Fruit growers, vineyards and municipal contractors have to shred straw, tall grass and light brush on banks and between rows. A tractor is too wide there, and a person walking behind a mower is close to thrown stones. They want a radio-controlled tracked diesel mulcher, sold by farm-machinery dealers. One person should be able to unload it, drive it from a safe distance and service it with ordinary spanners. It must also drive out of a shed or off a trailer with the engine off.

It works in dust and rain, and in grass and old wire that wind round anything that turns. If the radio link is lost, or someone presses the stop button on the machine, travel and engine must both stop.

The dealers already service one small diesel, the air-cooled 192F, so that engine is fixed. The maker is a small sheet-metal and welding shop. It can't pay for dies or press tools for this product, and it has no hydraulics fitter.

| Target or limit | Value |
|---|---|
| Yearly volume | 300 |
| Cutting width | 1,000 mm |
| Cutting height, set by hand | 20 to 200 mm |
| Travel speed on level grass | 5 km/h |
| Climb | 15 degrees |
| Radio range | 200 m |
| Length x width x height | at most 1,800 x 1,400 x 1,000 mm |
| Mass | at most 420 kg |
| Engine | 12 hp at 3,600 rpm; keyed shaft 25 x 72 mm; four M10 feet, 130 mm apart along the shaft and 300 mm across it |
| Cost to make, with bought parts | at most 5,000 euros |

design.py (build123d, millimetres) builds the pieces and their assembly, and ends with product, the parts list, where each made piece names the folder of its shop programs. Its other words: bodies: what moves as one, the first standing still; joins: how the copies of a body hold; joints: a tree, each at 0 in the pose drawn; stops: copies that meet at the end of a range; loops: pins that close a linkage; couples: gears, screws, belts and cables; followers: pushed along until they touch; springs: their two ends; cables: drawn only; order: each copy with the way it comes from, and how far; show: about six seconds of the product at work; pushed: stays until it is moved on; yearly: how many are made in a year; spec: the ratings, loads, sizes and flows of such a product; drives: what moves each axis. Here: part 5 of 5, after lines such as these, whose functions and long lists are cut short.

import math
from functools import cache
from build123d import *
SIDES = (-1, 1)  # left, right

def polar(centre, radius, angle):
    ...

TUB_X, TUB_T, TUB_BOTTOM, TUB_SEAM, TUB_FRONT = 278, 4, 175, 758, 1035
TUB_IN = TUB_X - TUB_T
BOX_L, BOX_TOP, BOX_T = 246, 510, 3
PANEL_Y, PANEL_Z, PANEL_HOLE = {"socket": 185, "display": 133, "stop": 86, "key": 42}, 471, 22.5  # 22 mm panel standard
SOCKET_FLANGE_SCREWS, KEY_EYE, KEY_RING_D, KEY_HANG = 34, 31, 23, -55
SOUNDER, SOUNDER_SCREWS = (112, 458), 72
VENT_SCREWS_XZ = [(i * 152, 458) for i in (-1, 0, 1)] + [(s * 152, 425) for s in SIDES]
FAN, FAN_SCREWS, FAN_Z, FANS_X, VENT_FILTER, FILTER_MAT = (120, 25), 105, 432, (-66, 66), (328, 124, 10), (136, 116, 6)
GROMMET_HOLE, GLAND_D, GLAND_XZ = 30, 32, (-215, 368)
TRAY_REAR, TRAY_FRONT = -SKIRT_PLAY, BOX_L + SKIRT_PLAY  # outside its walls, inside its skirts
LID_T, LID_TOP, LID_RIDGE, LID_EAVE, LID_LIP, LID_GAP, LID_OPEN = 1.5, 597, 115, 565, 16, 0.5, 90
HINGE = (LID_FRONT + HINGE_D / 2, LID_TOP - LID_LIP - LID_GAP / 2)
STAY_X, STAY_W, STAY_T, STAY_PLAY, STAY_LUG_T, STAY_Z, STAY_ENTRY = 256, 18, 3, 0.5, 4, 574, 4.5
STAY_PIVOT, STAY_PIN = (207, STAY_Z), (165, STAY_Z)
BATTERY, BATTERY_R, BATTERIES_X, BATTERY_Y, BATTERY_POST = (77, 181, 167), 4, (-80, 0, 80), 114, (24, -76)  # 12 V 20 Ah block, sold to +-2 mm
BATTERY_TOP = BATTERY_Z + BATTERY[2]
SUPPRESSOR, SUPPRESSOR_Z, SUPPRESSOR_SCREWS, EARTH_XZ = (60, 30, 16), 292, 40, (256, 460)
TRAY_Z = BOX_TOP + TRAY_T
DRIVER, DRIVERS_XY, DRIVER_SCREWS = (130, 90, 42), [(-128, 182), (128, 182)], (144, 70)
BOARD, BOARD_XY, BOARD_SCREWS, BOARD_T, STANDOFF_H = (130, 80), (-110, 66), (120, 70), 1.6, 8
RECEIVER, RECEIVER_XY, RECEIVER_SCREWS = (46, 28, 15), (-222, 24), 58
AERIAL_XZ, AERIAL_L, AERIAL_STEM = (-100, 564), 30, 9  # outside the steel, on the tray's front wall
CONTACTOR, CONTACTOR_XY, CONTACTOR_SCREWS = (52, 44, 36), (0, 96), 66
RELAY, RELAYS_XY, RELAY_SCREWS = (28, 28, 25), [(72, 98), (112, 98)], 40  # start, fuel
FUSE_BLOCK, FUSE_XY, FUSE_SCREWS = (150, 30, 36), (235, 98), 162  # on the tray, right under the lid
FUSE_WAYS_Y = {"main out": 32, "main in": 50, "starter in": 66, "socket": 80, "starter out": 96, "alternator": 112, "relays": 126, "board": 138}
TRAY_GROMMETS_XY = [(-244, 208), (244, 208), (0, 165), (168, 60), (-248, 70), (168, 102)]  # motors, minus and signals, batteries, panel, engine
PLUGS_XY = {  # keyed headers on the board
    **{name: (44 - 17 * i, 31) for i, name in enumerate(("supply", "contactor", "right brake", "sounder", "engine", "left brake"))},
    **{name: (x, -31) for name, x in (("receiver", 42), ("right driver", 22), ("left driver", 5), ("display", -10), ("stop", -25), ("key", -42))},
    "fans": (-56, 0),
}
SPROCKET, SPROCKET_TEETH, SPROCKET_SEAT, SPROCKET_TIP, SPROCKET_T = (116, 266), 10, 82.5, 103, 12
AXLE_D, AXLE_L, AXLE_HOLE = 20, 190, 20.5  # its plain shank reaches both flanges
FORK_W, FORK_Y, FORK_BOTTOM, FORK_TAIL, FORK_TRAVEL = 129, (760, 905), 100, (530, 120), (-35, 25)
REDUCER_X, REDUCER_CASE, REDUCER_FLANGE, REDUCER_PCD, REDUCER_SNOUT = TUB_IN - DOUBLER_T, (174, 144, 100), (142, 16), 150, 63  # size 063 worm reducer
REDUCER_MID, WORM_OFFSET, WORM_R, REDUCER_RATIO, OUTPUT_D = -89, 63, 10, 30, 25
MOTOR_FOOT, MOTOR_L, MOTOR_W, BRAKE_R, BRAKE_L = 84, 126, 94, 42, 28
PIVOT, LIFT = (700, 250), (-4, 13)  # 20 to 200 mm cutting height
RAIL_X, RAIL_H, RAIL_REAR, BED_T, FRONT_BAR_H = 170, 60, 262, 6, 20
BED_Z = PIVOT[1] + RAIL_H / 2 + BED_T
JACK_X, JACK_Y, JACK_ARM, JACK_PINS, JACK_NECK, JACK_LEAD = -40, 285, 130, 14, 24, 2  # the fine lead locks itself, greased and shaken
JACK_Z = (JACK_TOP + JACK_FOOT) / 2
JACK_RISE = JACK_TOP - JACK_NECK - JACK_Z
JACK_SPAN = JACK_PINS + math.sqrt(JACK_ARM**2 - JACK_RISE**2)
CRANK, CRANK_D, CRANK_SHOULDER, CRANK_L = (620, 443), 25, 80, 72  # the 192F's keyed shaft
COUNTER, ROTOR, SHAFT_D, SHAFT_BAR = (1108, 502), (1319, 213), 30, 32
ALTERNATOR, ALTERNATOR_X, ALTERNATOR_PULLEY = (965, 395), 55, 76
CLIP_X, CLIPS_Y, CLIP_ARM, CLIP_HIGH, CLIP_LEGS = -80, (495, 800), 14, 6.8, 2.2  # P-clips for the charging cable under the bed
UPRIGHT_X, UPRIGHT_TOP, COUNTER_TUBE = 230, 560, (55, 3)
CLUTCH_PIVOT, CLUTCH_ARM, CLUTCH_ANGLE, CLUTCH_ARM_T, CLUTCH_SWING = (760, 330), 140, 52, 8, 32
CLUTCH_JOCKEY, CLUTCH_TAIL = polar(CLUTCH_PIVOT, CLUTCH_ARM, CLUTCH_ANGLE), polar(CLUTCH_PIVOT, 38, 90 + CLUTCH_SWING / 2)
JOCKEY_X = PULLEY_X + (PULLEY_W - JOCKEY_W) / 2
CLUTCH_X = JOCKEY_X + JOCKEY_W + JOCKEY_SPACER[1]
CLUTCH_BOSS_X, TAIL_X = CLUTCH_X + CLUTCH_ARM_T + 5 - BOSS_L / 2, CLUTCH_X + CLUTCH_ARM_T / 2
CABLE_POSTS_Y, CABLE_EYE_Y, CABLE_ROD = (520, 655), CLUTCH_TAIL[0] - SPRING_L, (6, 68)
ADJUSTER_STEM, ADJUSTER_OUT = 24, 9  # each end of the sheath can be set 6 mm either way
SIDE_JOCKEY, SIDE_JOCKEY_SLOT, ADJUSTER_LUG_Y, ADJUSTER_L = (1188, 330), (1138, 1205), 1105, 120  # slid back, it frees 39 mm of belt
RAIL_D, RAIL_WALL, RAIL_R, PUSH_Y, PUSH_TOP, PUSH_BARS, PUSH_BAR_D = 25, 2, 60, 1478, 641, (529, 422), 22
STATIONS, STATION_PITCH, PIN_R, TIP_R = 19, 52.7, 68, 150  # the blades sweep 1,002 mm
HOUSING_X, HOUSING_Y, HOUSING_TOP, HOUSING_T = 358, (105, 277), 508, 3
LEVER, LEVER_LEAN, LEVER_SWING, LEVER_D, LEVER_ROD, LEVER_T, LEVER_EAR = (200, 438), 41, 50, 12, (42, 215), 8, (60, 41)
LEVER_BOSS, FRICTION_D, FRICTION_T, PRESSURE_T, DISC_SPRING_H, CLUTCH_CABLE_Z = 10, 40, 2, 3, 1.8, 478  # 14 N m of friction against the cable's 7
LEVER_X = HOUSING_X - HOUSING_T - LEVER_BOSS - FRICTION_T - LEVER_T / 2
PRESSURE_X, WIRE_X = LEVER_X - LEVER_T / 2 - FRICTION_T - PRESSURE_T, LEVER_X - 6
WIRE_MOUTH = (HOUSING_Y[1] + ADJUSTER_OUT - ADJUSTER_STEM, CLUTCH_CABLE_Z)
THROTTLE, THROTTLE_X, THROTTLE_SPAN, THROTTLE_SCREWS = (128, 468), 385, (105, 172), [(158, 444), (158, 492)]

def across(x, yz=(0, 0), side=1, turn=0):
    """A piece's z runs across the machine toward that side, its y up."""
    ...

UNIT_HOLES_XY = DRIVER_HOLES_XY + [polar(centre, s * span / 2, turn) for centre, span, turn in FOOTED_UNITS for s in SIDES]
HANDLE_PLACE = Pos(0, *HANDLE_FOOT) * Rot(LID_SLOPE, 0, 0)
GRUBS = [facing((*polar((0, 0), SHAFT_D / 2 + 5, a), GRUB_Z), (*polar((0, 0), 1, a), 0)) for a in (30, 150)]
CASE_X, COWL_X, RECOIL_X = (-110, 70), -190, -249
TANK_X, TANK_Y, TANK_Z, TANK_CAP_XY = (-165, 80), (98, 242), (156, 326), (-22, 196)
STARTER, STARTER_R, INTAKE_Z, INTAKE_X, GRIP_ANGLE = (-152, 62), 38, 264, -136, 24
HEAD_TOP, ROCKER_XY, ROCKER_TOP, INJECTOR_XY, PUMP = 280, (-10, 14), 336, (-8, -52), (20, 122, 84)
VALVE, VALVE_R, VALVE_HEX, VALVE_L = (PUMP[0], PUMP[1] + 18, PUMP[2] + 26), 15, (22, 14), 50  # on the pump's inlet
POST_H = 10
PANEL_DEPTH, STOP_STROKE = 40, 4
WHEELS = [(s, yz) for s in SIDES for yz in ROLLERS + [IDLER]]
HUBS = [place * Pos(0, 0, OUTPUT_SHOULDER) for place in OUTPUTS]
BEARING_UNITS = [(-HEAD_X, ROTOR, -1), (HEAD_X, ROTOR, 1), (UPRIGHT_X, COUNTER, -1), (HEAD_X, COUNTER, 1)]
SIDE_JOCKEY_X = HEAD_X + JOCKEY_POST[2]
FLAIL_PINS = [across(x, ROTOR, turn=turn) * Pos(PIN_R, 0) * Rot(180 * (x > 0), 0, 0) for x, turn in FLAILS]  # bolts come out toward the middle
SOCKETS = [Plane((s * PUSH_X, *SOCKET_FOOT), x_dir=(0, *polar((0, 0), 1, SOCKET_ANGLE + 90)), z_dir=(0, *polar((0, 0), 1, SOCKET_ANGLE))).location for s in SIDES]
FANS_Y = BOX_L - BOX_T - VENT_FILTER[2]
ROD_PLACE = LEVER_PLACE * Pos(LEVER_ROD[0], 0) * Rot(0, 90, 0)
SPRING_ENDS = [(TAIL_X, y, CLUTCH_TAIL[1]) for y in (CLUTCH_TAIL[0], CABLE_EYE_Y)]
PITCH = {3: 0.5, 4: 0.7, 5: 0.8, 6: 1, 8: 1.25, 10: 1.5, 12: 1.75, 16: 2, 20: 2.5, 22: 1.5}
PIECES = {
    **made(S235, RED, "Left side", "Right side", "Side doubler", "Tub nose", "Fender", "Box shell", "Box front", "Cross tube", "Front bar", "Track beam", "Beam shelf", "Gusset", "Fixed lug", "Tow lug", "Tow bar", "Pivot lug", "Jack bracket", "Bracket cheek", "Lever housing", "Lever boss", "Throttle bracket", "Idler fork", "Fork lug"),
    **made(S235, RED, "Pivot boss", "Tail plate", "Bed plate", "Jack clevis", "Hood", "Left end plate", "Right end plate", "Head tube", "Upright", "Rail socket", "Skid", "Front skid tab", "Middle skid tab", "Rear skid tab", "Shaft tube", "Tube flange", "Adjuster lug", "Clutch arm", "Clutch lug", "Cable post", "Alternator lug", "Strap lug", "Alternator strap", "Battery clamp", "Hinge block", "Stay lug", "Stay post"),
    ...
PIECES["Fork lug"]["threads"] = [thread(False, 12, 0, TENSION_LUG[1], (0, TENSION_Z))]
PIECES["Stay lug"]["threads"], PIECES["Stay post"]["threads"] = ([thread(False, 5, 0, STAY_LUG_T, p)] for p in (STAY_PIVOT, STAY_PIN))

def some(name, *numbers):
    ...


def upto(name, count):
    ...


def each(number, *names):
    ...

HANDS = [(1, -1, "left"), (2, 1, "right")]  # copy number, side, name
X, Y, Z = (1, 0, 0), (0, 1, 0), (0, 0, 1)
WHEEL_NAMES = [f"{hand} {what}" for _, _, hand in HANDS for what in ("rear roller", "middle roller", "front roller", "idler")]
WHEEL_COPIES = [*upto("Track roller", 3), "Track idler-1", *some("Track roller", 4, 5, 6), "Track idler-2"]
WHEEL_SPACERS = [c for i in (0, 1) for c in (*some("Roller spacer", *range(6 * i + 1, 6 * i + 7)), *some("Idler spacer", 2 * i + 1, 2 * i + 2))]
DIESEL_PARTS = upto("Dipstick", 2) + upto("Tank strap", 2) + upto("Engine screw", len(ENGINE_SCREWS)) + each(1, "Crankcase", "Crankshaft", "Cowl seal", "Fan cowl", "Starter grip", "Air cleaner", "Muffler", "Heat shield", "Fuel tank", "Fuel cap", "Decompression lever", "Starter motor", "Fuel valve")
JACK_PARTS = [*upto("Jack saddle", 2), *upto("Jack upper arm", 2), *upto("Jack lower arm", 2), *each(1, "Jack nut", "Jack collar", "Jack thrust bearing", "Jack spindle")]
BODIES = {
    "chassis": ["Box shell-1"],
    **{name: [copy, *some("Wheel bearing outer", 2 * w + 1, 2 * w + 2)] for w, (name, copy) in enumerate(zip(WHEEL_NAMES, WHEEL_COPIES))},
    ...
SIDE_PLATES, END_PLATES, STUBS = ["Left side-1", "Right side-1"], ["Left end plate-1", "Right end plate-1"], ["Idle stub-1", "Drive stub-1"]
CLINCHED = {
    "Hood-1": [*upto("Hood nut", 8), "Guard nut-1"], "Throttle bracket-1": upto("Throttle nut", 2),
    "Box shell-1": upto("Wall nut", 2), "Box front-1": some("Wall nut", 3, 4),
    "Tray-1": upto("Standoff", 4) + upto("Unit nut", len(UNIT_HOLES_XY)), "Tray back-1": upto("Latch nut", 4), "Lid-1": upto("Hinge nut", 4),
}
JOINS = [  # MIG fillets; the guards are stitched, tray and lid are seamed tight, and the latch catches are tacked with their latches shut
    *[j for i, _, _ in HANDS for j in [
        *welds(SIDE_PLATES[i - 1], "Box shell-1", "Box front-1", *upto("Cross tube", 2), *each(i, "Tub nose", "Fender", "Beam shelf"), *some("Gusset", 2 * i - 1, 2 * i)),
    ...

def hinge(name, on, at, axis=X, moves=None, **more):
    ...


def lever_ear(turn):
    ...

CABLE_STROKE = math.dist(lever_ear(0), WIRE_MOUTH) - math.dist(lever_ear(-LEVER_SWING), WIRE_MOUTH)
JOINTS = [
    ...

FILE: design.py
    hinge("alternator", "bed", (ALTERNATOR_X, *ALTERNATOR)),
    hinge("cross shaft", "bed", (UPRIGHT_X, *COUNTER)),
    hinge("rotor", "bed", (0, *ROTOR)),
    *[hinge(f"flail {i + 1}", "rotor", tuple(pin.position), slack=True) for i, pin in enumerate(FLAIL_PINS)],
    hinge("clutch arm", "bed", (CLUTCH_X, *CLUTCH_PIVOT), range=[-CLUTCH_SWING, 0]),
    {"name": "cable end", "type": "slide", "on": "bed", "moves": "cable end", "at": SPRING_ENDS[1], "axis": Y, "range": [0, CABLE_STROKE]},
    hinge("clutch jockey", "clutch arm", (JOCKEY_X, *CLUTCH_JOCKEY)),
    hinge("side jockey", "bed", (SIDE_JOCKEY_X, *SIDE_JOCKEY)),
    hinge("clutch lever", "chassis", (LEVER_X, *LEVER), range=[-LEVER_SWING, 0], holds_by=["Friction washer-1", "Lever hub-1"]),
    hinge("throttle", "chassis", (THROTTLE_X, *THROTTLE), range=[-60, 0], holds_by=["Throttle base-1", "Throttle lever-1"]),
    {"name": "stop", "type": "slide", "on": "chassis", "moves": "stop", "at": (-TUB_X, PANEL_Y["stop"], PANEL_Z), "axis": X, "range": [0, STOP_STROKE]},
    hinge("key", "chassis", (-TUB_X, PANEL_Y["key"], PANEL_Z), (-1, 0, 0), range=[0, 90]),
    hinge("key ring", "key", (-TUB_X - KEY_EYE, PANEL_Y["key"], PANEL_Z), (0, *polar((0, 0), 1, KEY_HANG + 90)), slack=True),
    hinge("lid", "chassis", (0, *HINGE), (-1, 0, 0), range=[0, LID_OPEN], after={f"{hand} {part}": angle for _, _, hand in HANDS for part, angle in (("latch", 120), ("bail", 170))}),
    hinge("stay", "lid", (STAY_X - STAY_T / 2, *STAY_PIVOT)),
]

STOPS = [
    {"joint": "lift", "at": LIFT[0], "between": ["Bed rail-1", "Front bar-1"]},
    {"joint": "lift", "at": LIFT[1], "between": ["Bed rail-1", "Cross tube-1"]},
    *[{"joint": "clutch lever", "at": at, "between": ["Lever rod-1", "Lever housing-1"]} for at in (-LEVER_SWING, 0)],
    {"joint": "lid", "at": 0, "between": ["Lid seal-1", "Tray-1"]},
    {"joint": "lid", "at": LID_OPEN, "between": ["Lid stay-1", "Stay screw-2"]},  # the stay locks it there, clear of the muffler at every cutting height
    *[{"joint": f"{hand} tension", "at": FORK_TRAVEL[0], "between": [f"Axle bolt-{4 * i}", f"Track beam-{i}"]} for i, _, hand in HANDS],
    *[{"joint": f"{hand} tension", "at": FORK_TRAVEL[1], "between": each(i, "Fork lug", "Track beam")} for i, _, hand in HANDS],
]

LOOPS = [
    *[{"between": [f"{hand} lower arm", "jack foot"], "at": (JACK_X + s * JACK_PINS, JACK_Y + e * 15, JACK_Z - JACK_RISE), "axis": Y} for _, s, hand in HANDS for e in SIDES],  # both cheeks of each arm
    {"between": ["jack nut", "left upper arm"], "at": (JACK_X - JACK_SPAN, JACK_Y, JACK_Z), "axis": Y},
    {"between": ["stay", "chassis"], "type": "slot", "at": (STAY_X - STAY_T / 2, *STAY_PIN), "axis": X, "along": Y},
]


def belted(follows, drive, driven, driver, belt, **more):
    return {"follows": follows, "drive": drive, "between": [driven, driver], "belt": belt, **more}


COUPLES = [
    *[{"follows": f"{hand} motor", "drive": f"{hand} sprocket", "ratio": s * REDUCER_RATIO, "between": each(i, "Motor rotor", "Reducer output"), "unit": True} for i, s, hand in HANDS],
    *[belted(WHEEL_NAMES[w], f"{hand} sprocket", WHEEL_COPIES[w], f"Sprocket-{i}", f"Track-{i}") for i, _, hand in HANDS for w in range(4 * i - 4, 4 * i)],
    *[{"follows": f"{hand} tension", "drive": f"{hand} tension screw", "ratio": -PITCH[12] / 360, "between": each(i, "Fork lug", "Tension screw")} for i, _, hand in HANDS],
    {"follows": "jack spindle", "drive": "jack nut", "ratio": -360 / JACK_LEAD, "between": ["Jack spindle-1", "Jack nut-1"], "unit": True},
    belted("alternator", "crank", "Alternator rotor-1", "Engine pulley-1", "Charge belt-1"),
    belted("cross shaft", "crank", "Shaft pulley-1", "Engine pulley-1", "Main belt-2"),
    belted("clutch jockey", "crank", "Jockey roller-1", "Engine pulley-1", "Main belt-2", crossed=True),
    belted("rotor", "cross shaft", "Shaft pulley-3", "Shaft pulley-2", "Side belt-2"),
    belted("side jockey", "cross shaft", "Jockey roller-2", "Shaft pulley-2", "Side belt-2", crossed=True),
    {"follows": "cable end", "drive": "clutch lever", "ratio": -CABLE_STROKE / LEVER_SWING, "cable": True},
    {"follows": "clutch arm", "drive": "cable end", "ratio": -CLUTCH_SWING / CABLE_STROKE, "cable": True},  # pulled through the spring: the arm rises first, then the spring stretches
]

UPWARD, DOWNWARD, AHEAD, BEHIND, RIGHT, LEFT = (0, 0, 1), (0, 0, -1), (0, 1, 0), (0, -1, 0), (1, 0, 0), (-1, 0, 0)


def cable(d, *way, finish="black rubber"):
    """Each place is (point, heading), with its body in front unless it is the chassis."""
    return {"d": d, "finish": finish, "through": [["chassis", *place][-3:] for place in way]}


def post(battery, pole):
    return (BATTERIES_X[battery - 1] + pole * BATTERY_POST[0], BATTERY_Y + BATTERY_POST[1], BATTERY_TOP + POST_H), UPWARD


def plug(name):
    return (BOARD_XY[0] + PLUGS_XY[name][0], BOARD_XY[1] + PLUGS_XY[name][1], BOX_TOP + STANDOFF_H + BOARD_T), UPWARD


def over(name, height=36):
    """The top of the bow that a lead makes from its plug toward the right."""
    x, y, z = plug(name)[0]
    return (x + 26, y + 4, z + height), RIGHT


def grommet(number, dx, dy, way=DOWNWARD):
    x, y = TRAY_GROMMETS_XY[number - 1]
    return (x + dx, y + dy, BOX_TOP), way


def wall(dx, dz):
    return [((GLAND_XZ[0] + 4.2 * dx, y, GLAND_XZ[1] + 4.2 * dz), AHEAD) for y in (BOX_L - 16, BOX_L + 42)]


def slack_loop(dy):
    """Hangs between the jack and the engine, so that the bed can rock."""
    return [((-150, 352 + dy, 372), (0.8, 0.3, -0.5)), ((-50, 372 + dy, 335), RIGHT), ("bed", (10, 385 + dy, 410), UPWARD)]


def fuse(way):
    return (FUSE_XY[0] - FUSE_BLOCK[1] / 2, FUSE_WAYS_Y[way], TRAY_Z + 28), LEFT


def relay(number, dx, dy):
    """A terminal on its top."""
    x, y = RELAYS_XY[number - 1]
    return (x + dx, y + dy, TRAY_Z + RELAY[2]), UPWARD


def on_bed(*way):
    return [("bed", *place) for place in way]


def arrive(place):
    return place[0], tuple(-v for v in place[1])


def panel(name):
    return (PANEL_DEPTH - TUB_X - 8, PANEL_Y[name], PANEL_Z + 9.5), UPWARD


LIVE = "red rubber"
DRIVER_Z, DRIVER_REAR = TRAY_Z + 28, DRIVERS_XY[0][1] - DRIVER[1] / 2
DRIVER_IN, DRIVER_OUT = (DRIVERS_XY[1][0] + s * DRIVER[0] / 2 for s in SIDES)
STUDS = [((CONTACTOR_XY[0], CONTACTOR_XY[1] + s * (CONTACTOR[1] / 2 + POST_H), TRAY_Z + 28), (0, s, 0)) for s in SIDES]
MOTOR_X, MOTOR_Y, BRAKE_Z = REDUCER_X + REDUCER_MID, [SPROCKET[0] + s * WORM_OFFSET for s in SIDES], SPROCKET[1] + MOTOR_FOOT + MOTOR_L + BRAKE_L / 2
SOCKET_POLES = [(PANEL_DEPTH - TUB_X, PANEL_Y["socket"], PANEL_Z + s * 4) for s in SIDES]
SOLENOID = (CRANK[0] + STARTER[0] - 14, CRANK[1] + STARTER[1] + 52)
VALVE_Y, VALVE_Z = CRANK[0] + VALVE[1], CRANK[1] + VALVE[2]
SUPPRESSOR_POLES = [((s * 8, BOX_T + SUPPRESSOR[2] / 2, SUPPRESSOR_Z + SUPPRESSOR[1] / 2), UPWARD) for s in SIDES]
TO_STARTER = [*slack_loop(0), ("bed", (14, 405, 505), (0, 0.25, 0.97))]
SHEATH = [((WIRE_X, HOUSING_Y[1] + ADJUSTER_OUT + 14, CLUTCH_CABLE_Z), AHEAD), ((300, 360, 468), (-0.8, 0.5, -0.3)), ((208, 394, 395), (-0.4, 0.6, -0.7)), ("bed", (TAIL_X, CABLE_POSTS_Y[0] - ADJUSTER_OUT - 14, CLUTCH_TAIL[1]), AHEAD)]  # its bow pays out as the head is raised

# 24 V traction: batteries 1 and 2 in series -> 175 A fuse -> 200 A contactor -> two drivers (50 A, 85 A peak), each on leads of its own
#   -> three phases and a Hall cable to each motor.
# Charging, on the batteries' side of that fuse: the 28 V 70 A alternator through 100 A, with the surge suppressor across it; the socket through 15 A.
# 24 V control, 5 A fuse: key switch -> both fans, charge display and the 5 V 40 mA regulator (controller, receiver with its aerial outside);
#   key switch -> stop button -> contactor coil, both brakes, the coils of start relay and fuel relay, and sounder, each on a switch of the board.
# 12 V engine: battery 3, which the engine's own coil keeps full -> 200 A fuse -> starter, 150 A while cranking;
#   -> 30 A fuse -> start relay -> starter solenoid, 25 A, and fuel relay -> fuel valve, 1 A.
# The stop button, the key or a lost radio link drops contactor and fuel relay: the brakes close, the valve shuts, and the stalling engine stops the rotor through its belts.
# One minus for all: batteries 1 and 3, the chassis stud on a bare spot, the crankcase and the alternator's case.
# Cables of 10 mm have 25 mm2, those of 8 mm 16 mm2. A motor's three cores of 10 mm2, and the thin cores to each plug, are drawn as one cable
CABLES = [
    cable(10, *[((post(b, pole)[0][0], post(b, pole)[0][1], BATTERY_TOP + 6), RIGHT) for b, pole in ((1, 1), (2, -1))]),
    cable(10, post(2, 1), ((95, 46, 435), (0.8, 0.1, 0.6)), grommet(4, -4, -4, UPWARD), arrive(fuse("main in")), finish=LIVE),
    cable(10, fuse("main out"), ((45, 26, DRIVER_Z), LEFT), arrive(STUDS[0]), finish=LIVE),
    *[cable(8, STUDS[1], ((s * DRIVER_IN, 158, DRIVER_Z), (s, 0, 0)), finish=LIVE) for s in SIDES],
    *[cable(8, post(1, -1), ((-55 + 6 * s, 105, 435), (0.45, 0.65, 0.6)), grommet(3, 4.5 * s, 5, UPWARD), ((s * DRIVER_IN, 190, DRIVER_Z + 4), (s, 0.2, 0))) for s in SIDES],
    cable(8, (post(1, -1)[0], (0.3, 0.5, 0.8)), ((-24, 66, 390), RIGHT), (post(3, -1)[0], (0.3, -0.5, -0.8))),
    cable(5, (post(3, -1)[0], (0.3, 0, 0.95)), ((190, 40, 440), (0.95, 0, 0.3)), ((EARTH_XZ[0], BOX_T + 13, EARTH_XZ[1]), BEHIND), finish="green rubber"),
    cable(4, (SOCKET_POLES[1], RIGHT), ((-60, 140, 470), (0.9, -0.4, 0)), ((125, 74, 470), (0.9, -0.2, 0.3)), grommet(4, -4, 7, UPWARD), arrive(fuse("socket")), finish=LIVE),
    cable(4, (SOCKET_POLES[0], RIGHT), ((-112, 125, 430), (0.25, -0.85, -0.45)), (post(1, -1)[0], (0, -0.3, -1))),
    cable(4, SUPPRESSOR_POLES[1], ((16, 14, 380), (0.3, 0.1, 0.95)), ((130, 90, 462), (0.7, 0.4, 0.6)), grommet(6, -7.5, -3, UPWARD), arrive(fuse("alternator")), finish=LIVE),
    cable(4, SUPPRESSOR_POLES[0], ((-16, 12, 360), (-0.4, 0, 0.9)), ((-65, 20, 384), (-0.95, 0.3, 0)), (post(1, -1)[0], (-0.3, 0.2, -0.9))),
    # motors
    *[cable(d, ((s * DRIVER_OUT, 208 + dy, DRIVER_Z), (s, 0, 0)), ((s * 212, 208 + dy, DRIVER_Z + 2), (s, 0, 0)), grommet(i, 0, dy), ((s * TRAY_GROMMETS_XY[1][0], 210 + dy, 456), DOWNWARD), end) for i, s, _ in HANDS for d, dy in ((10, 4), (5, -6)) for end in [
        ((-MOTOR_X + 5 * dy, MOTOR_Y[0] + MOTOR_W / 2, 400), BEHIND) if s < 0 else ((MOTOR_X + MOTOR_W / 2, MOTOR_Y[1] + 18 + 2 * dy, 400), (-0.7, -0.2, -0.7))]],
    cable(4, plug("left brake"), ((-200, 84, 556), LEFT), grommet(5, 6, 0), ((-MOTOR_X - BRAKE_R, MOTOR_Y[0], BRAKE_Z), RIGHT)),
    cable(4, plug("right brake"), over("right brake", 46), ((-20, 142, 566), (0.6, 0.7, -0.3)), grommet(3, 6, -4), ((MOTOR_X - BRAKE_R, MOTOR_Y[1], BRAKE_Z - 6), RIGHT)),
    # controls
    cable(3, fuse("board"), ((170, 124, 566), (-0.95, -0.2, 0.2)), ((-30, 108, 570), LEFT), arrive(plug("supply")), finish=LIVE),
    cable(3, ((-DRIVER_IN, 144, DRIVER_Z), RIGHT), ((-48, 120, 556), (-0.3, -0.95, 0)), arrive(plug("supply"))),
    cable(4, plug("contactor"), over("contactor", 22), ((CONTACTOR_XY[0] - CONTACTOR[0] / 2, CONTACTOR_XY[1] + 6, TRAY_Z + 28), RIGHT)),
    cable(3, plug("receiver"), ((-100, 22, 550), LEFT), ((RECEIVER_XY[0] + RECEIVER[0] / 2, RECEIVER_XY[1] + 9, TRAY_Z + 10), LEFT)),
    cable(3, ((AERIAL_XZ[0], TRAY_FRONT - AERIAL_STEM, AERIAL_XZ[1]), BEHIND), ((-200, 125, 568), (-0.4, -0.9, 0)), ((RECEIVER_XY[0], RECEIVER_XY[1] + RECEIVER[1] / 2, TRAY_Z + 9), BEHIND)),
    cable(4, plug("right driver"), over("right driver", 40), ((40, 82, 566), (0.8, 0.6, 0)), ((DRIVER_IN + 29, DRIVER_REAR, DRIVER_Z + 4), AHEAD)),
    cable(4, plug("left driver"), ((-125, 75, 566), (-0.4, 0.9, 0)), ((-170, DRIVER_REAR, DRIVER_Z), AHEAD)),
    cable(3, plug("sounder"), over("sounder", 52), ((-24, 138, 572), (0.6, 0.7, -0.3)), grommet(3, 2, -8), ((110, 102, 458), RIGHT), ((TUB_IN - 22, SOUNDER[0] - 10, SOUNDER[1]), RIGHT)),
    *[cable(2.5, plug("fans"), ((-135, 100, 578), (0.8, 0.6, 0)), ((-34, 146, 574), (0.7, 0.5, -0.4)), grommet(3, -5 + 1.5 * s, -5 - s), ((s * 24, FANS_Y - FAN[1], FAN_Z + 55), AHEAD)) for s in SIDES],
    *[cable(3, (panel(name)[0], (0, lean, 1)), grommet(5, dx, dy, UPWARD), ((-200, 50 + dy, 556), RIGHT), arrive(plug(name))) for name, lean, dx, dy in (("key", 0.8, 0, -6), ("stop", -0.4, -6, 2), ("display", -2.5, 0, 7))],
    # relays: coils from the board, contacts from the 12 V fuse
    *[cable(3, plug("engine"), over("engine", 56), ((20, 92, 574), RIGHT), arrive(relay(i, -7, -7))) for i in (1, 2)],
    *[cable(4, fuse("relays"), ((160, 120, 560), LEFT), arrive(relay(i, 0, 8)), finish=LIVE) for i in (1, 2)],
    # engine: starter, earth, starter solenoid, fuel valve and its earth, alternator and its earth
    cable(8, post(3, 1), grommet(4, 5, 2, UPWARD), arrive(fuse("starter in")), finish=LIVE),
    cable(8, fuse("starter out"), grommet(6, 4.5, -4), ((60, 125, 425), (-0.95, 0.2, -0.1)), ((-160, 175, 400), (-0.9, 0.2, -0.4)), *wall(1, 1), *TO_STARTER, ("bed", (10, *SOLENOID), (-0.3, 0.9, 0.3)), finish=LIVE),
    cable(8, post(3, -1), ((-10, 120, 400), (-0.8, 0.6, 0)), ((-160, 165, 385), (-0.9, 0.2, -0.3)), *wall(1, -1), *slack_loop(-14)[:2], ("bed", (30, CRANK[0] - 124, CRANK[1] - 40), AHEAD)),
    cable(4, relay(1, 7, -7), ((128, 94, 566), RIGHT), grommet(6, -2, -8.5), ((60, 112, 440), (-0.95, 0.2, -0.1)), ((-160, 155, 415), (-0.9, 0.1, -0.4)), *wall(-1.6, 0.6), *TO_STARTER, ("bed", (-20, SOLENOID[0] - 23, SOLENOID[1]), (-0.4, 0.9, 0.2)), finish=LIVE),
    cable(3, relay(2, 7, -7), ((142, 100, 556), RIGHT), grommet(6, -7, 4), ((60, 118, 448), (-0.95, 0.2, -0.1)), ((-160, 160, 422), (-0.9, 0.1, -0.4)), *wall(-0.6, 1.6), *TO_STARTER,
          *on_bed(((60, 425, 552), (0.7, 0.65, 0.2)), ((88, 490, 548), AHEAD), ((88, 730, 548), AHEAD), ((VALVE[0] + VALVE_R, VALVE_Y + 38, VALVE_Z), LEFT)), finish=LIVE),
    cable(3, *on_bed(((VALVE[0], VALVE_Y + 38, VALVE_Z - VALVE_R), DOWNWARD), ((VALVE[0], CRANK[0] + 133, CRANK[1] + 40), BEHIND))),
    cable(8, fuse("alternator"), grommet(6, 2, 5.5), ((60, 108, 405), (-0.95, 0.2, -0.1)), ((-175, 152, 372), (-0.8, 0.6, 0)), *wall(-1, -1), ("bed", (CLIP_X, 360, 315), (0.6, 0.4, -0.7)), *[("bed", (CLIP_X, y, BED_Z - BED_T - CLIP_HIGH), AHEAD) for y in (CLIPS_Y[0] - 60, *CLIPS_Y, 825)], ("bed", (-108, 888, 335), (-0.2, 0.5, 0.85)), ("bed", (ALTERNATOR_X - 140, ALTERNATOR[0] - 20, ALTERNATOR[1]), (0.8, 0.45, 0.4)), finish=LIVE),
    cable(8, ("bed", (-60, ALTERNATOR[0] - 62, ALTERNATOR[1]), (0, -1, -0.2)), ("bed", (-60, CRANK[0] + 122, CRANK[1] - 50), (0, -1, 0.2))),
    cable(15, *TO_STARTER),  # corrugated conduit round the three leads; its ribs are left off
    # fuel: tank to the valve on the pump, injector back to tank
    cable(8, ("bed", (-50, CRANK[0] + 170, CRANK[1] + TANK_Z[0]), DOWNWARD), ("bed", (VALVE[0] - VALVE_HEX[0] / 2, VALVE_Y + VALVE_HEX[1] / 2, VALVE_Z), RIGHT)),
    cable(7, *[("bed", (x, CRANK[0] + y, CRANK[1] + z), way) for x, y, z, way in ((INJECTOR_XY[0] - 11, INJECTOR_XY[1], 318, (-1, -0.3, 0)), (-108, -20, 316, (-0.3, 0.95, 0)), (-112, TANK_Y[0], 300, AHEAD))]),
    # Bowden cables: clutch wire, its sheath, throttle
    cable(2, ("clutch lever", (WIRE_X, *lever_ear(0)), (0, 0.97, 0.24)), ((WIRE_X, *WIRE_MOUTH), (0, 1, 0.1)), *SHEATH, ("bed", (TAIL_X, CABLE_POSTS_Y[0] + ADJUSTER_STEM - ADJUSTER_OUT, CLUTCH_TAIL[1]), AHEAD), ("cable end", (TAIL_X, CABLE_EYE_Y - CABLE_ROD[1], CLUTCH_TAIL[1]), AHEAD), finish="bright steel"),
    cable(6, *SHEATH),
    cable(2, ("cable end", (TAIL_X, CABLE_EYE_Y, CLUTCH_TAIL[1]), AHEAD), ("clutch arm", (TAIL_X, *CLUTCH_TAIL), AHEAD), finish="zinc steel"),
    cable(5, ((THROTTLE_X + 5, THROTTLE[0] + 27, THROTTLE[1]), AHEAD), ((368, 285, 488), (-0.4, 0.9, 0.05)), ((200, 435, 505), (-0.7, 0.7, 0.1)), ("bed", (86, 600, 528), AHEAD), ("bed", (CASE_X[1], 716, 518), (-0.5, 0.85, 0))),
]


def put(names, way=None, travel=60, **more):
    return {"put": [names] if isinstance(names, str) else list(names), **({"from": tuple(way), "travel": travel} if way else {}), **more}


def group(name, *steps):
    return {"group": name, "steps": list(steps)}


def out(side):
    return (side, 0, 0)


def along(place, axis=Z):
    return tuple((place * Pos(axis)).position - place.position)


def clinched(sheet, way):
    return group(sheet, put(sheet), put(CLINCHED[sheet], way, 20))


def wheel_steps(w):
    s, ends = WHEELS[w][0], ((2 * w + 1, LEFT), (2 * w + 2, RIGHT))
    return [
        group(WHEEL_NAMES[w], put(WHEEL_COPIES[w]), *[put(each(i, "Wheel bearing outer", "Wheel bearing inner"), way) for i, way in ends], *[put(WHEEL_SPACERS[i - 1], way, 70) for i, way in ends]),
        put(f"@{WHEEL_NAMES[w]}", AHEAD if w % 4 == 3 else DOWNWARD, 200),
        put(f"Axle bolt-{w + 1}", out(s), AXLE_L + 20),
        put(f"Axle nut-{w + 1}", out(-s), 55),
    ]


def jockey_group(i):
    bearing = lambda e: each(2 * i - 2 + e, "Jockey bearing outer", "Jockey bearing inner")
    return group(f"jockey {i}", put(f"Jockey roller-{i}"), put(bearing(1), LEFT), put(f"Jockey sleeve-{i}", RIGHT, 80), put(bearing(2), RIGHT))


def pulley_steps(i, pulley, side):
    return [put(f"Pulley key-{i}", UPWARD, 20), put(pulley, out(side), 110), put(f"End washer-{i}", out(side), 20), put(f"End bolt-{i}", out(side), 40)]


def bearing_steps(i):
    unit = BEARING_UNITS[i - 1]
    return [put(each(i, "Bearing housing", "Bearing insert"), out(unit[2]), 130), *[put(f"Grub screw-{2 * i - 1 + k}", along(across(*unit) * grub), 40) for k, grub in enumerate(GRUBS)]]


def adjuster_steps(i, way, back):
    return [group(f"adjuster {i}", put(f"Cable adjuster-{i}"), put(f"Cable nut-{2 * i - 1}", back, 25)), put(f"@adjuster {i}", way, 30), put(f"Cable nut-{2 * i}", back, 15)]


def flail_steps(i):
    pin = FLAIL_PINS[i - 1]
    return [
        group(f"flail {i}", put(f"Blade bush-{i}"), put(f"Blade-{2 * i - 1}", along(pin), 20), put(f"Blade-{2 * i}", along(pin, DOWNWARD), 20)),
        put(f"@flail {i}", along(pin, X), 60),
        put(f"Blade bolt-{i}", along(pin), 45),
        put(f"Blade nut-{i}", along(pin, DOWNWARD), 25),
    ]


CHASSIS_STEPS = [
    put("Box shell-1"), put(CLINCHED["Box shell-1"], AHEAD, 10), put("Battery pan-1", UPWARD), clinched("Box front-1", BEHIND), put("@Box front-1", AHEAD), put("Jack bracket-1", AHEAD), put(upto("Bracket cheek", 2), AHEAD, 100),
    put(upto("Tow lug", 4), DOWNWARD), put("Tow bar-1", DOWNWARD),
    put("Left side-1", LEFT), put("Right side-1", RIGHT), put(upto("Side doubler", 2), UPWARD, 340), put(upto("Tub nose", 2), AHEAD), put("Front bar-1", AHEAD),
    put(upto("Cross tube", 2), DOWNWARD), put(upto("Pivot lug", 4), UPWARD, 260),
    *[step for i, s, _ in HANDS for step in (put(f"Track beam-{i}", out(s)), put(f"Beam shelf-{i}", UPWARD), put(some("Gusset", 2 * i - 1, 2 * i), UPWARD), put(f"Fixed lug-{i}", UPWARD), put(f"Fender-{i}", out(s)))],
    group("lever housing", put("Lever housing-1"), put("Lever boss-1", LEFT), clinched("Throttle bracket-1", LEFT), put("@Throttle bracket-1", RIGHT)), put("@lever housing", RIGHT, 100),
    group("cage", put("Cage hoop-1"), put(upto("Cage bar", 2), RIGHT), put("Cage hoop-2", RIGHT)), put("@cage", UPWARD, 150),
]

ROTOR_STEPS = [
    put("Rotor drum-1"),
    *[put(some("Blade lug", 2 * k + 1, 2 * k + 2), along(pin, X), 30) for k, pin in enumerate(FLAIL_PINS)],
    *[step for i, s, hand in HANDS for step in (group(f"{hand} stub", put(STUBS[i - 1]), put(some("Rotor disc", 2 * i - 1, 2 * i), out(-s), 140)), put(f"@{hand} stub", out(s), 140))],
    *[step for i in range(1, STATIONS + 1) for step in flail_steps(i)],
    *[step for i, s, hand in HANDS for step in (group(f"{hand} cover", put(f"Slot cover-{i}"), put(f"Wrap ring-{i}", out(-s))), put(f"@{hand} cover", out(s), 140))],
]

BED_STEPS = [
    put("Hood-1"), put(CLINCHED["Hood-1"], DOWNWARD, 20), put("Head tube-1", BEHIND), put(upto("Rivet nut", 2), UPWARD, 20), put("Left end plate-1", LEFT), put("Right end plate-1", RIGHT), put(each(1, "Upright", "Strap lug"), UPWARD),
    put("Rail socket-1", LEFT), put(["Rail socket-2", "Adjuster lug-1"], RIGHT), put(upto("Socket nut", 4), along(SOCKETS[0], X), 20),
    put(upto("Bed rail", 2), BEHIND), put("Pivot boss-1", LEFT), put("Pivot boss-2", RIGHT), put("Tail plate-1", DOWNWARD), put("Bed plate-1", UPWARD),
    put([*upto("Clutch lug", 2), *upto("Cable post", 2), "Alternator lug-1"], UPWARD),
    put(some("Pivot bush", 1, 3), LEFT, 30), put(some("Pivot bush", 2, 4), RIGHT, 30),
    put(upto("Skid bolt", 3), RIGHT, 40), put(some("Skid bolt", 4, 5, 6), LEFT, 40),
    group("rotor", *ROTOR_STEPS), put("@rotor", DOWNWARD, 330),
    *[step for i, s, hand in HANDS for step in (
        *[put(f"Rotor bearing bolt-{4 * i - 3 + k}", path=[(-s * 50, 0, 0), *way, (0, 0, -280)]) for k, way in enumerate(([(0, -50, 0)], [(0, 50, 0)], [(0, 0, 20), (0, 133, 0)], [(0, 50, 0)]))],
        *bearing_steps(i), put(some("Rotor bearing nut", *range(4 * i - 3, 4 * i + 1)), out(s), 40),
        group(f"{hand} skid", put(f"Skid-{i}"), put(each(i, "Front skid tab", "Middle skid tab", "Rear skid tab"), out(s))), put(f"@{hand} skid", out(s), 120),
        put(some("Skid nut", *range(3 * i - 2, 3 * i + 1)), out(s), 40),
    )],
    put("Bearing cap-1", LEFT),
    group("shaft tube", put("Shaft tube-1"), put("Tube flange-1", LEFT), put("Tube flange-2", RIGHT)), put("@shaft tube", UPWARD, 130),
    put("Cross shaft-1", RIGHT, 420),
    *[step for i, s, _ in HANDS for step in (*bearing_steps(i + 2), put(some("Shaft bearing bolt", *range(4 * i - 3, 4 * i + 1)), out(s)), put(some("Shaft bearing nut", *range(4 * i - 3, 4 * i + 1)), out(-s), 30))],
    *pulley_steps(2, "Shaft pulley-1", -1), *pulley_steps(3, "Shaft pulley-2", 1), *pulley_steps(4, "Shaft pulley-3", 1),
    put("Jockey post-1", RIGHT), put("Jockey collar-3", RIGHT), jockey_group(2), put("@jockey 2", RIGHT, 100), put("Jockey collar-4", RIGHT), put("Side jockey bolt-1", RIGHT, 160), put("Jockey nut-2", path=[(-55, 0, 0), (0, -45, 0), (0, 0, -300)]),
    group("adjuster", put("Adjuster screw-1"), put("Adjuster nut-1", AHEAD, 90)), put("@adjuster", BEHIND, 90),
    put(upto("Side belt", 3), in_place="wound"),
    put(each(1, "Alternator", "Alternator rotor"), UPWARD, 200), put("Alternator bolt-1", RIGHT), put("Alternator nut-1", LEFT, 25), put("Alternator strap-1", UPWARD, 160), put(each(1, "Strap bolt", "Strap foot bolt"), RIGHT, 30), put("Strap nut-1", LEFT, 25),
    put(upto("Cable clip", 2), DOWNWARD, 30), put(upto("Clip screw", 2), DOWNWARD, 30),
    group("clutch", put("Clutch arm-1"), put("Pivot boss-3", LEFT), put("Pivot bush-5", LEFT, 30), put("Pivot bush-6", RIGHT, 30), put("Jockey collar-2", LEFT), jockey_group(1), put("@jockey 1", LEFT), put("Jockey collar-1", LEFT), put("Clutch jockey bolt-1", LEFT, 120), put("Jockey nut-1", RIGHT, 30),
          put("Clutch spring-1", BEHIND, 30), put("Cable end-1", BEHIND, 30)),  # the spring is hooked into both eyes on the bench
    put("@clutch", path=[(0, 58, 0), (0, 0, 150)]), put("Pivot screw-3", LEFT, 110), put("Pivot washer-3", RIGHT, 40), put("Pivot nut-3", RIGHT, 40),
    *adjuster_steps(2, BEHIND, AHEAD),
    put(DIESEL_PARTS, UPWARD, 400), put(upto("Engine bolt", 2), path=[(0, 0, 40), (0, -130, 0), (0, 0, 300)]), put(some("Engine bolt", 3, 4), path=[(0, 0, 40), (0, 108, 0), (0, 0, 500)]), put(upto("Engine nut", 4), DOWNWARD, 30),
    *pulley_steps(1, "Engine pulley-1", 1), put(["Charge belt-1", *upto("Main belt", 3)], in_place="wound"),
    group("keeper", put("Keeper post-1"), put("Belt keeper-1", LEFT)), put("@keeper", RIGHT, 150), put(upto("Keeper bolt", 2), UPWARD, 30),
    group("alternator cover", put("Alternator cover-1"), put("Cover end-1", LEFT)), put("@alternator cover", LEFT, 250), put(upto("Cover bolt", 2), UPWARD, 30),
    group("long guard", put("Long guard face-1"), put("Long guard band-1", LEFT), put("Guard leg-1", RIGHT), put("Guard tab-1", AHEAD)), put("@long guard", path=[(0, 0, 20), (140, 0, 0), (0, 0, 320)]),
    group("side guard", put("Side guard face-1"), put("Side guard band-1", LEFT), put(some("Guard tab", 2, 3, 4), LEFT)), put("@side guard", RIGHT, 150),
    put(["Guard bolt-1", *upto("Leg bolt", 2)], UPWARD, 30), put(some("Guard bolt", 2, 3, 4), RIGHT, 30),
    put("Top panel-1", UPWARD), put(upto("Panel screw", 8), UPWARD, 30),

    group("push rail", put("Push rail-1"), *[put(f"Push bar-{i}", turn={"at": (x, PUSH_Y, PUSH_BARS[i - 1]), "axis": Y, "angle": a}, path=[(shift, 0, 0), (0, 60, 0)]) for i, x, a, shift in ((2, -110, -6.5, 0.7), (1, -110, 6.6, 0.8))]), put("@push rail", along(SOCKETS[0]), 90), put(upto("Rail screw", 4), along(SOCKETS[0], X), 30),
    put("Jack clevis-2", UPWARD), put(some("Clevis bolt", 3, 4), UPWARD), put(some("Clevis nut", 3, 4), DOWNWARD, 30),
]

TRAY_STEPS = [
    put("Tray-1"), put(CLINCHED["Tray-1"], DOWNWARD, 20), clinched("Tray back-1", AHEAD), put("@Tray back-1", BEHIND), put("Tray skirt-1", BEHIND), put("Tray front-1", AHEAD), put(["Tray skirt-2", *upto("Hinge block", 2)], AHEAD), put("Stay post-1", UPWARD, 100),
    put(upto("Tray grommet", len(TRAY_GROMMETS_XY)), UPWARD, 20), put("Aerial-1", AHEAD, 15), put("Aerial nut-1", BEHIND, 15),
    put([*upto("Motor driver", 2), *each(1, "Receiver", "Contactor", "Fuse block", "Start relay", "Fuel relay", "Control board")], UPWARD, 100), put([*upto("Unit screw", len(UNIT_HOLES_XY)), *upto("Board screw", 4)], UPWARD, 100),
    put("Stay screw-2", path=[(-20, 0, 0), (0, 0, 60)]), put("Stay nut-2", path=[(9, 0, 0), (0, 0, 60)]),
]

LID_STEPS = [
    put("Lid-1"), put(CLINCHED["Lid-1"], BEHIND, 10), put("Lid end-1", LEFT), put("Lid end-2", RIGHT), put(upto("Latch catch", 2), BEHIND), put("Stay lug-1", DOWNWARD), put("Lid seal-1", DOWNWARD),
    put("Handle-1", along(HANDLE_PLACE)), put(upto("Handle screw", 2), along(HANDLE_PLACE, DOWNWARD), 30),
    put("Lid stay-1", DOWNWARD), put("Stay screw-1", LEFT, 20), put("Stay nut-1", RIGHT, 9),
]

ORDER = [
    *CHASSIS_STEPS,
    *[step for i, s, hand in HANDS for step in (
        group(f"{hand} fork", put(f"Idler fork-{i}"), put(f"Fork lug-{i}", UPWARD)), put(f"@{hand} fork", DOWNWARD, 180),
        *[step for w in range(4 * i - 4, 4 * i) for step in wheel_steps(w)],
        put(f"Thrust nut-{i}", UPWARD, 40), put(f"Thrust jam nut-{i}", UPWARD, 40), put(f"Tension screw-{i}", BEHIND, 170), put(f"Tension lock nut-{i}", AHEAD, 90),
        put(each(i, "Reducer case", "Reducer output", "Motor rotor", "Motor stator", "Motor brake"), path=[(-s * 160, 0, 0), (0, 0, 340)]),
        put(some("Reducer bolt", *range(4 * i - 3, 4 * i + 1)), out(s), 30),
        put(f"Hub key-{i}", along(HUBS[i - 1], X), 20), put(f"Sprocket hub-{i}", out(s), 110),
        put(f"Sprocket-{i}", path=[(s * 14, 0, 0), (0, 0, 14), (s * 80, 0, 0)]), put(some("Sprocket bolt", *range(4 * i - 3, 4 * i + 1)), out(s), 40),
        put(f"Hub washer-{i}", out(s)), put(f"Castle nut-{i}", out(s)), put(f"Split pin-{i}", along(HUBS[i - 1], LEFT), 40),
        put(f"Track-{i}", in_place="wound"),
    )],
    put("Jack clevis-1", DOWNWARD), put(upto("Clevis bolt", 2), DOWNWARD), put(upto("Clevis nut", 2), UPWARD, 30),
    group("bed", *BED_STEPS), put("@bed", path=[(0, 0, 44), (0, 300, 0), (0, 0, 22), (0, 520, 0)]),
    *[step for i, s, _ in HANDS for step in [put(f"Pivot {name}-{i}", path=[(s * x, 0, 0), (0, -120, 0), (0, 0, -200)]) for name, x in (("screw", -105), ("washer", 30), ("nut", 28))]],
    put(JACK_PARTS, path=[(0, 62, 0), (0, 0, 400)]), *[put(copy, path=[(x, 0, 0), (0, 60, 0), (0, 0, 400)]) for copy, x in (("Jack pin-1", 180), ("Jack pin-2", 115), ("Jack pin nut-1", -20), ("Jack pin nut-2", -20))],
    group("lever", put("Lever hub-1"), put("Lever rod-1", along(ROD_PLACE))), put("@lever", turn={"at": (LEVER_X, *LEVER), "axis": X, "angle": -45}, path=[(0, -16, 0), (0, 0, 120)]), put("Lever knob-1", along(ROD_PLACE), 30),
    put(upto("Friction washer", 2), BEHIND, 140), put("Lever bolt-1", RIGHT), put("Pressure plate-1", LEFT, 25), put("Disc spring-1", LEFT, 20), put("Lever nut-1", LEFT, 20), *adjuster_steps(1, AHEAD, BEHIND),
    put(each(1, "Throttle base", "Throttle lever"), RIGHT), put(upto("Throttle screw", 2), RIGHT, 30),
    put("Surge suppressor-1", AHEAD, 20), put("Sounder-1", LEFT, 15), put(upto("Wall screw", 3), BEHIND, 30), put("Earth nut-1", AHEAD, 20), put(upto("Sounder screw", 2), RIGHT, 20),
    put(each(1, "Charging socket", "Charge display"), LEFT), put(each(1, "Stop button", "Stop mushroom"), LEFT), put(each(1, "Key switch", "Start key"), LEFT), put(["Spare key-1", *upto("Socket screw", 2)], LEFT), put("Key ring-1", in_place="threaded"), put(upto("Panel nut", 4), RIGHT, 38), put("Cable gland-1", AHEAD, 15), put("Gland nut-1", BEHIND, 15),
    *[step for i in (1, 2, 3) for step in (group(f"battery {i}", put(f"Battery-{i}"), put(f"Battery band-{i}", in_place="wound")), put(f"@battery {i}", UPWARD, 340))],
    group("clamp", put("Battery clamp-1"), put("Battery pad-1", DOWNWARD, 20)), put("@clamp", path=[(0, -10, 0), (0, 0, 200)]), put("Clamp bolt-1", DOWNWARD, 220), put("Clamp nut-1", UPWARD, 200),
    group("fans", put("Vent filter-1"), put(upto("Fan", 2), BEHIND), put(upto("Fan screw", 8), BEHIND, 40)), put("@fans", path=[(0, -4, 0), (0, 0, 150)]), put(upto("Vent screw", len(VENT_SCREWS_XZ)), AHEAD, 15),
    group("tray", *TRAY_STEPS), put("@tray", UPWARD, 100), put(upto("Thumb screw", 2), BEHIND, 30), put(upto("Tray screw", 2), AHEAD, 30),
    group("lid", *LID_STEPS), put("@lid", path=[(0, -STAY_ENTRY, 0), (0, 0, 60)]),
    *[put(each(i, "Hinge fixed leaf", "Hinge lid leaf"), AHEAD, 30) for i in (1, 2)], put(upto("Hinge screw", 8), AHEAD, 20),
    *[put(each(i, "Latch base", "Latch lever", "Latch bail"), path=[(0, 0, 4.5), (0, -30, 0)]) for i in (1, 2)], put(upto("Latch screw", 4), BEHIND, 20),
]

product = {
    "name": "Radio-controlled tracked diesel mulcher",
    "yearly": 300,
    "pieces": PIECES,
    "bodies": BODIES,
    "joins": JOINS,
    "joints": JOINTS,
    "stops": STOPS,
    "loops": LOOPS,
    "couples": COUPLES,
    "followers": [{"joint": f"{hand} bail", "between": each(i, "Latch bail", "Latch catch"), "pushed": True} for i, _, hand in HANDS],
    "springs": [{"copy": "Clutch spring-1", "from": ["clutch arm", SPRING_ENDS[0]], "to": ["cable end", SPRING_ENDS[1]]}],
    "drives": [
        # 1000 W at 3000 rpm is 3.2 N m; through 30:1 at 78% it gives 74 N m at 3.6 km/h. Running light on 28 V, the motors reach 4200 rpm and 5 km/h.
        # Level grass takes 18 N m a side, the rated climb of 15 degrees 63, and a turn on the spot 75 for its few seconds. The peak takes 81 A.
        *[{"joint": f"{hand} sprocket", "by": each(i, "Motor stator", "Motor rotor"), "rated": 74, "peak": 120, "speed": 840, "brake": True} for i, _, hand in HANDS],
        {"joint": "crank", "by": ["Crankcase-1", "Crankshaft-1"], "rated": 23, "peak": 26, "speed": 21600},
    ],
    "cables": CABLES,
    "order": ORDER,
    "show": [
        {"move": {"lift": LIFT[0] + 0.5, "crank": 720}, "seconds": 1.2},
        {"move": {"crank": 2880, "left sprocket": -540, "right sprocket": -540}, "seconds": 2.4, "steady": True},
        {"move": {"lift": LIFT[1] - 0.5, "crank": 3600}, "seconds": 1.4},
        {"move": {"left sprocket": -900, "right sprocket": -180}, "seconds": 1.2},
    ],
    "spec": {"grams": 347000, "volts": 24},
}
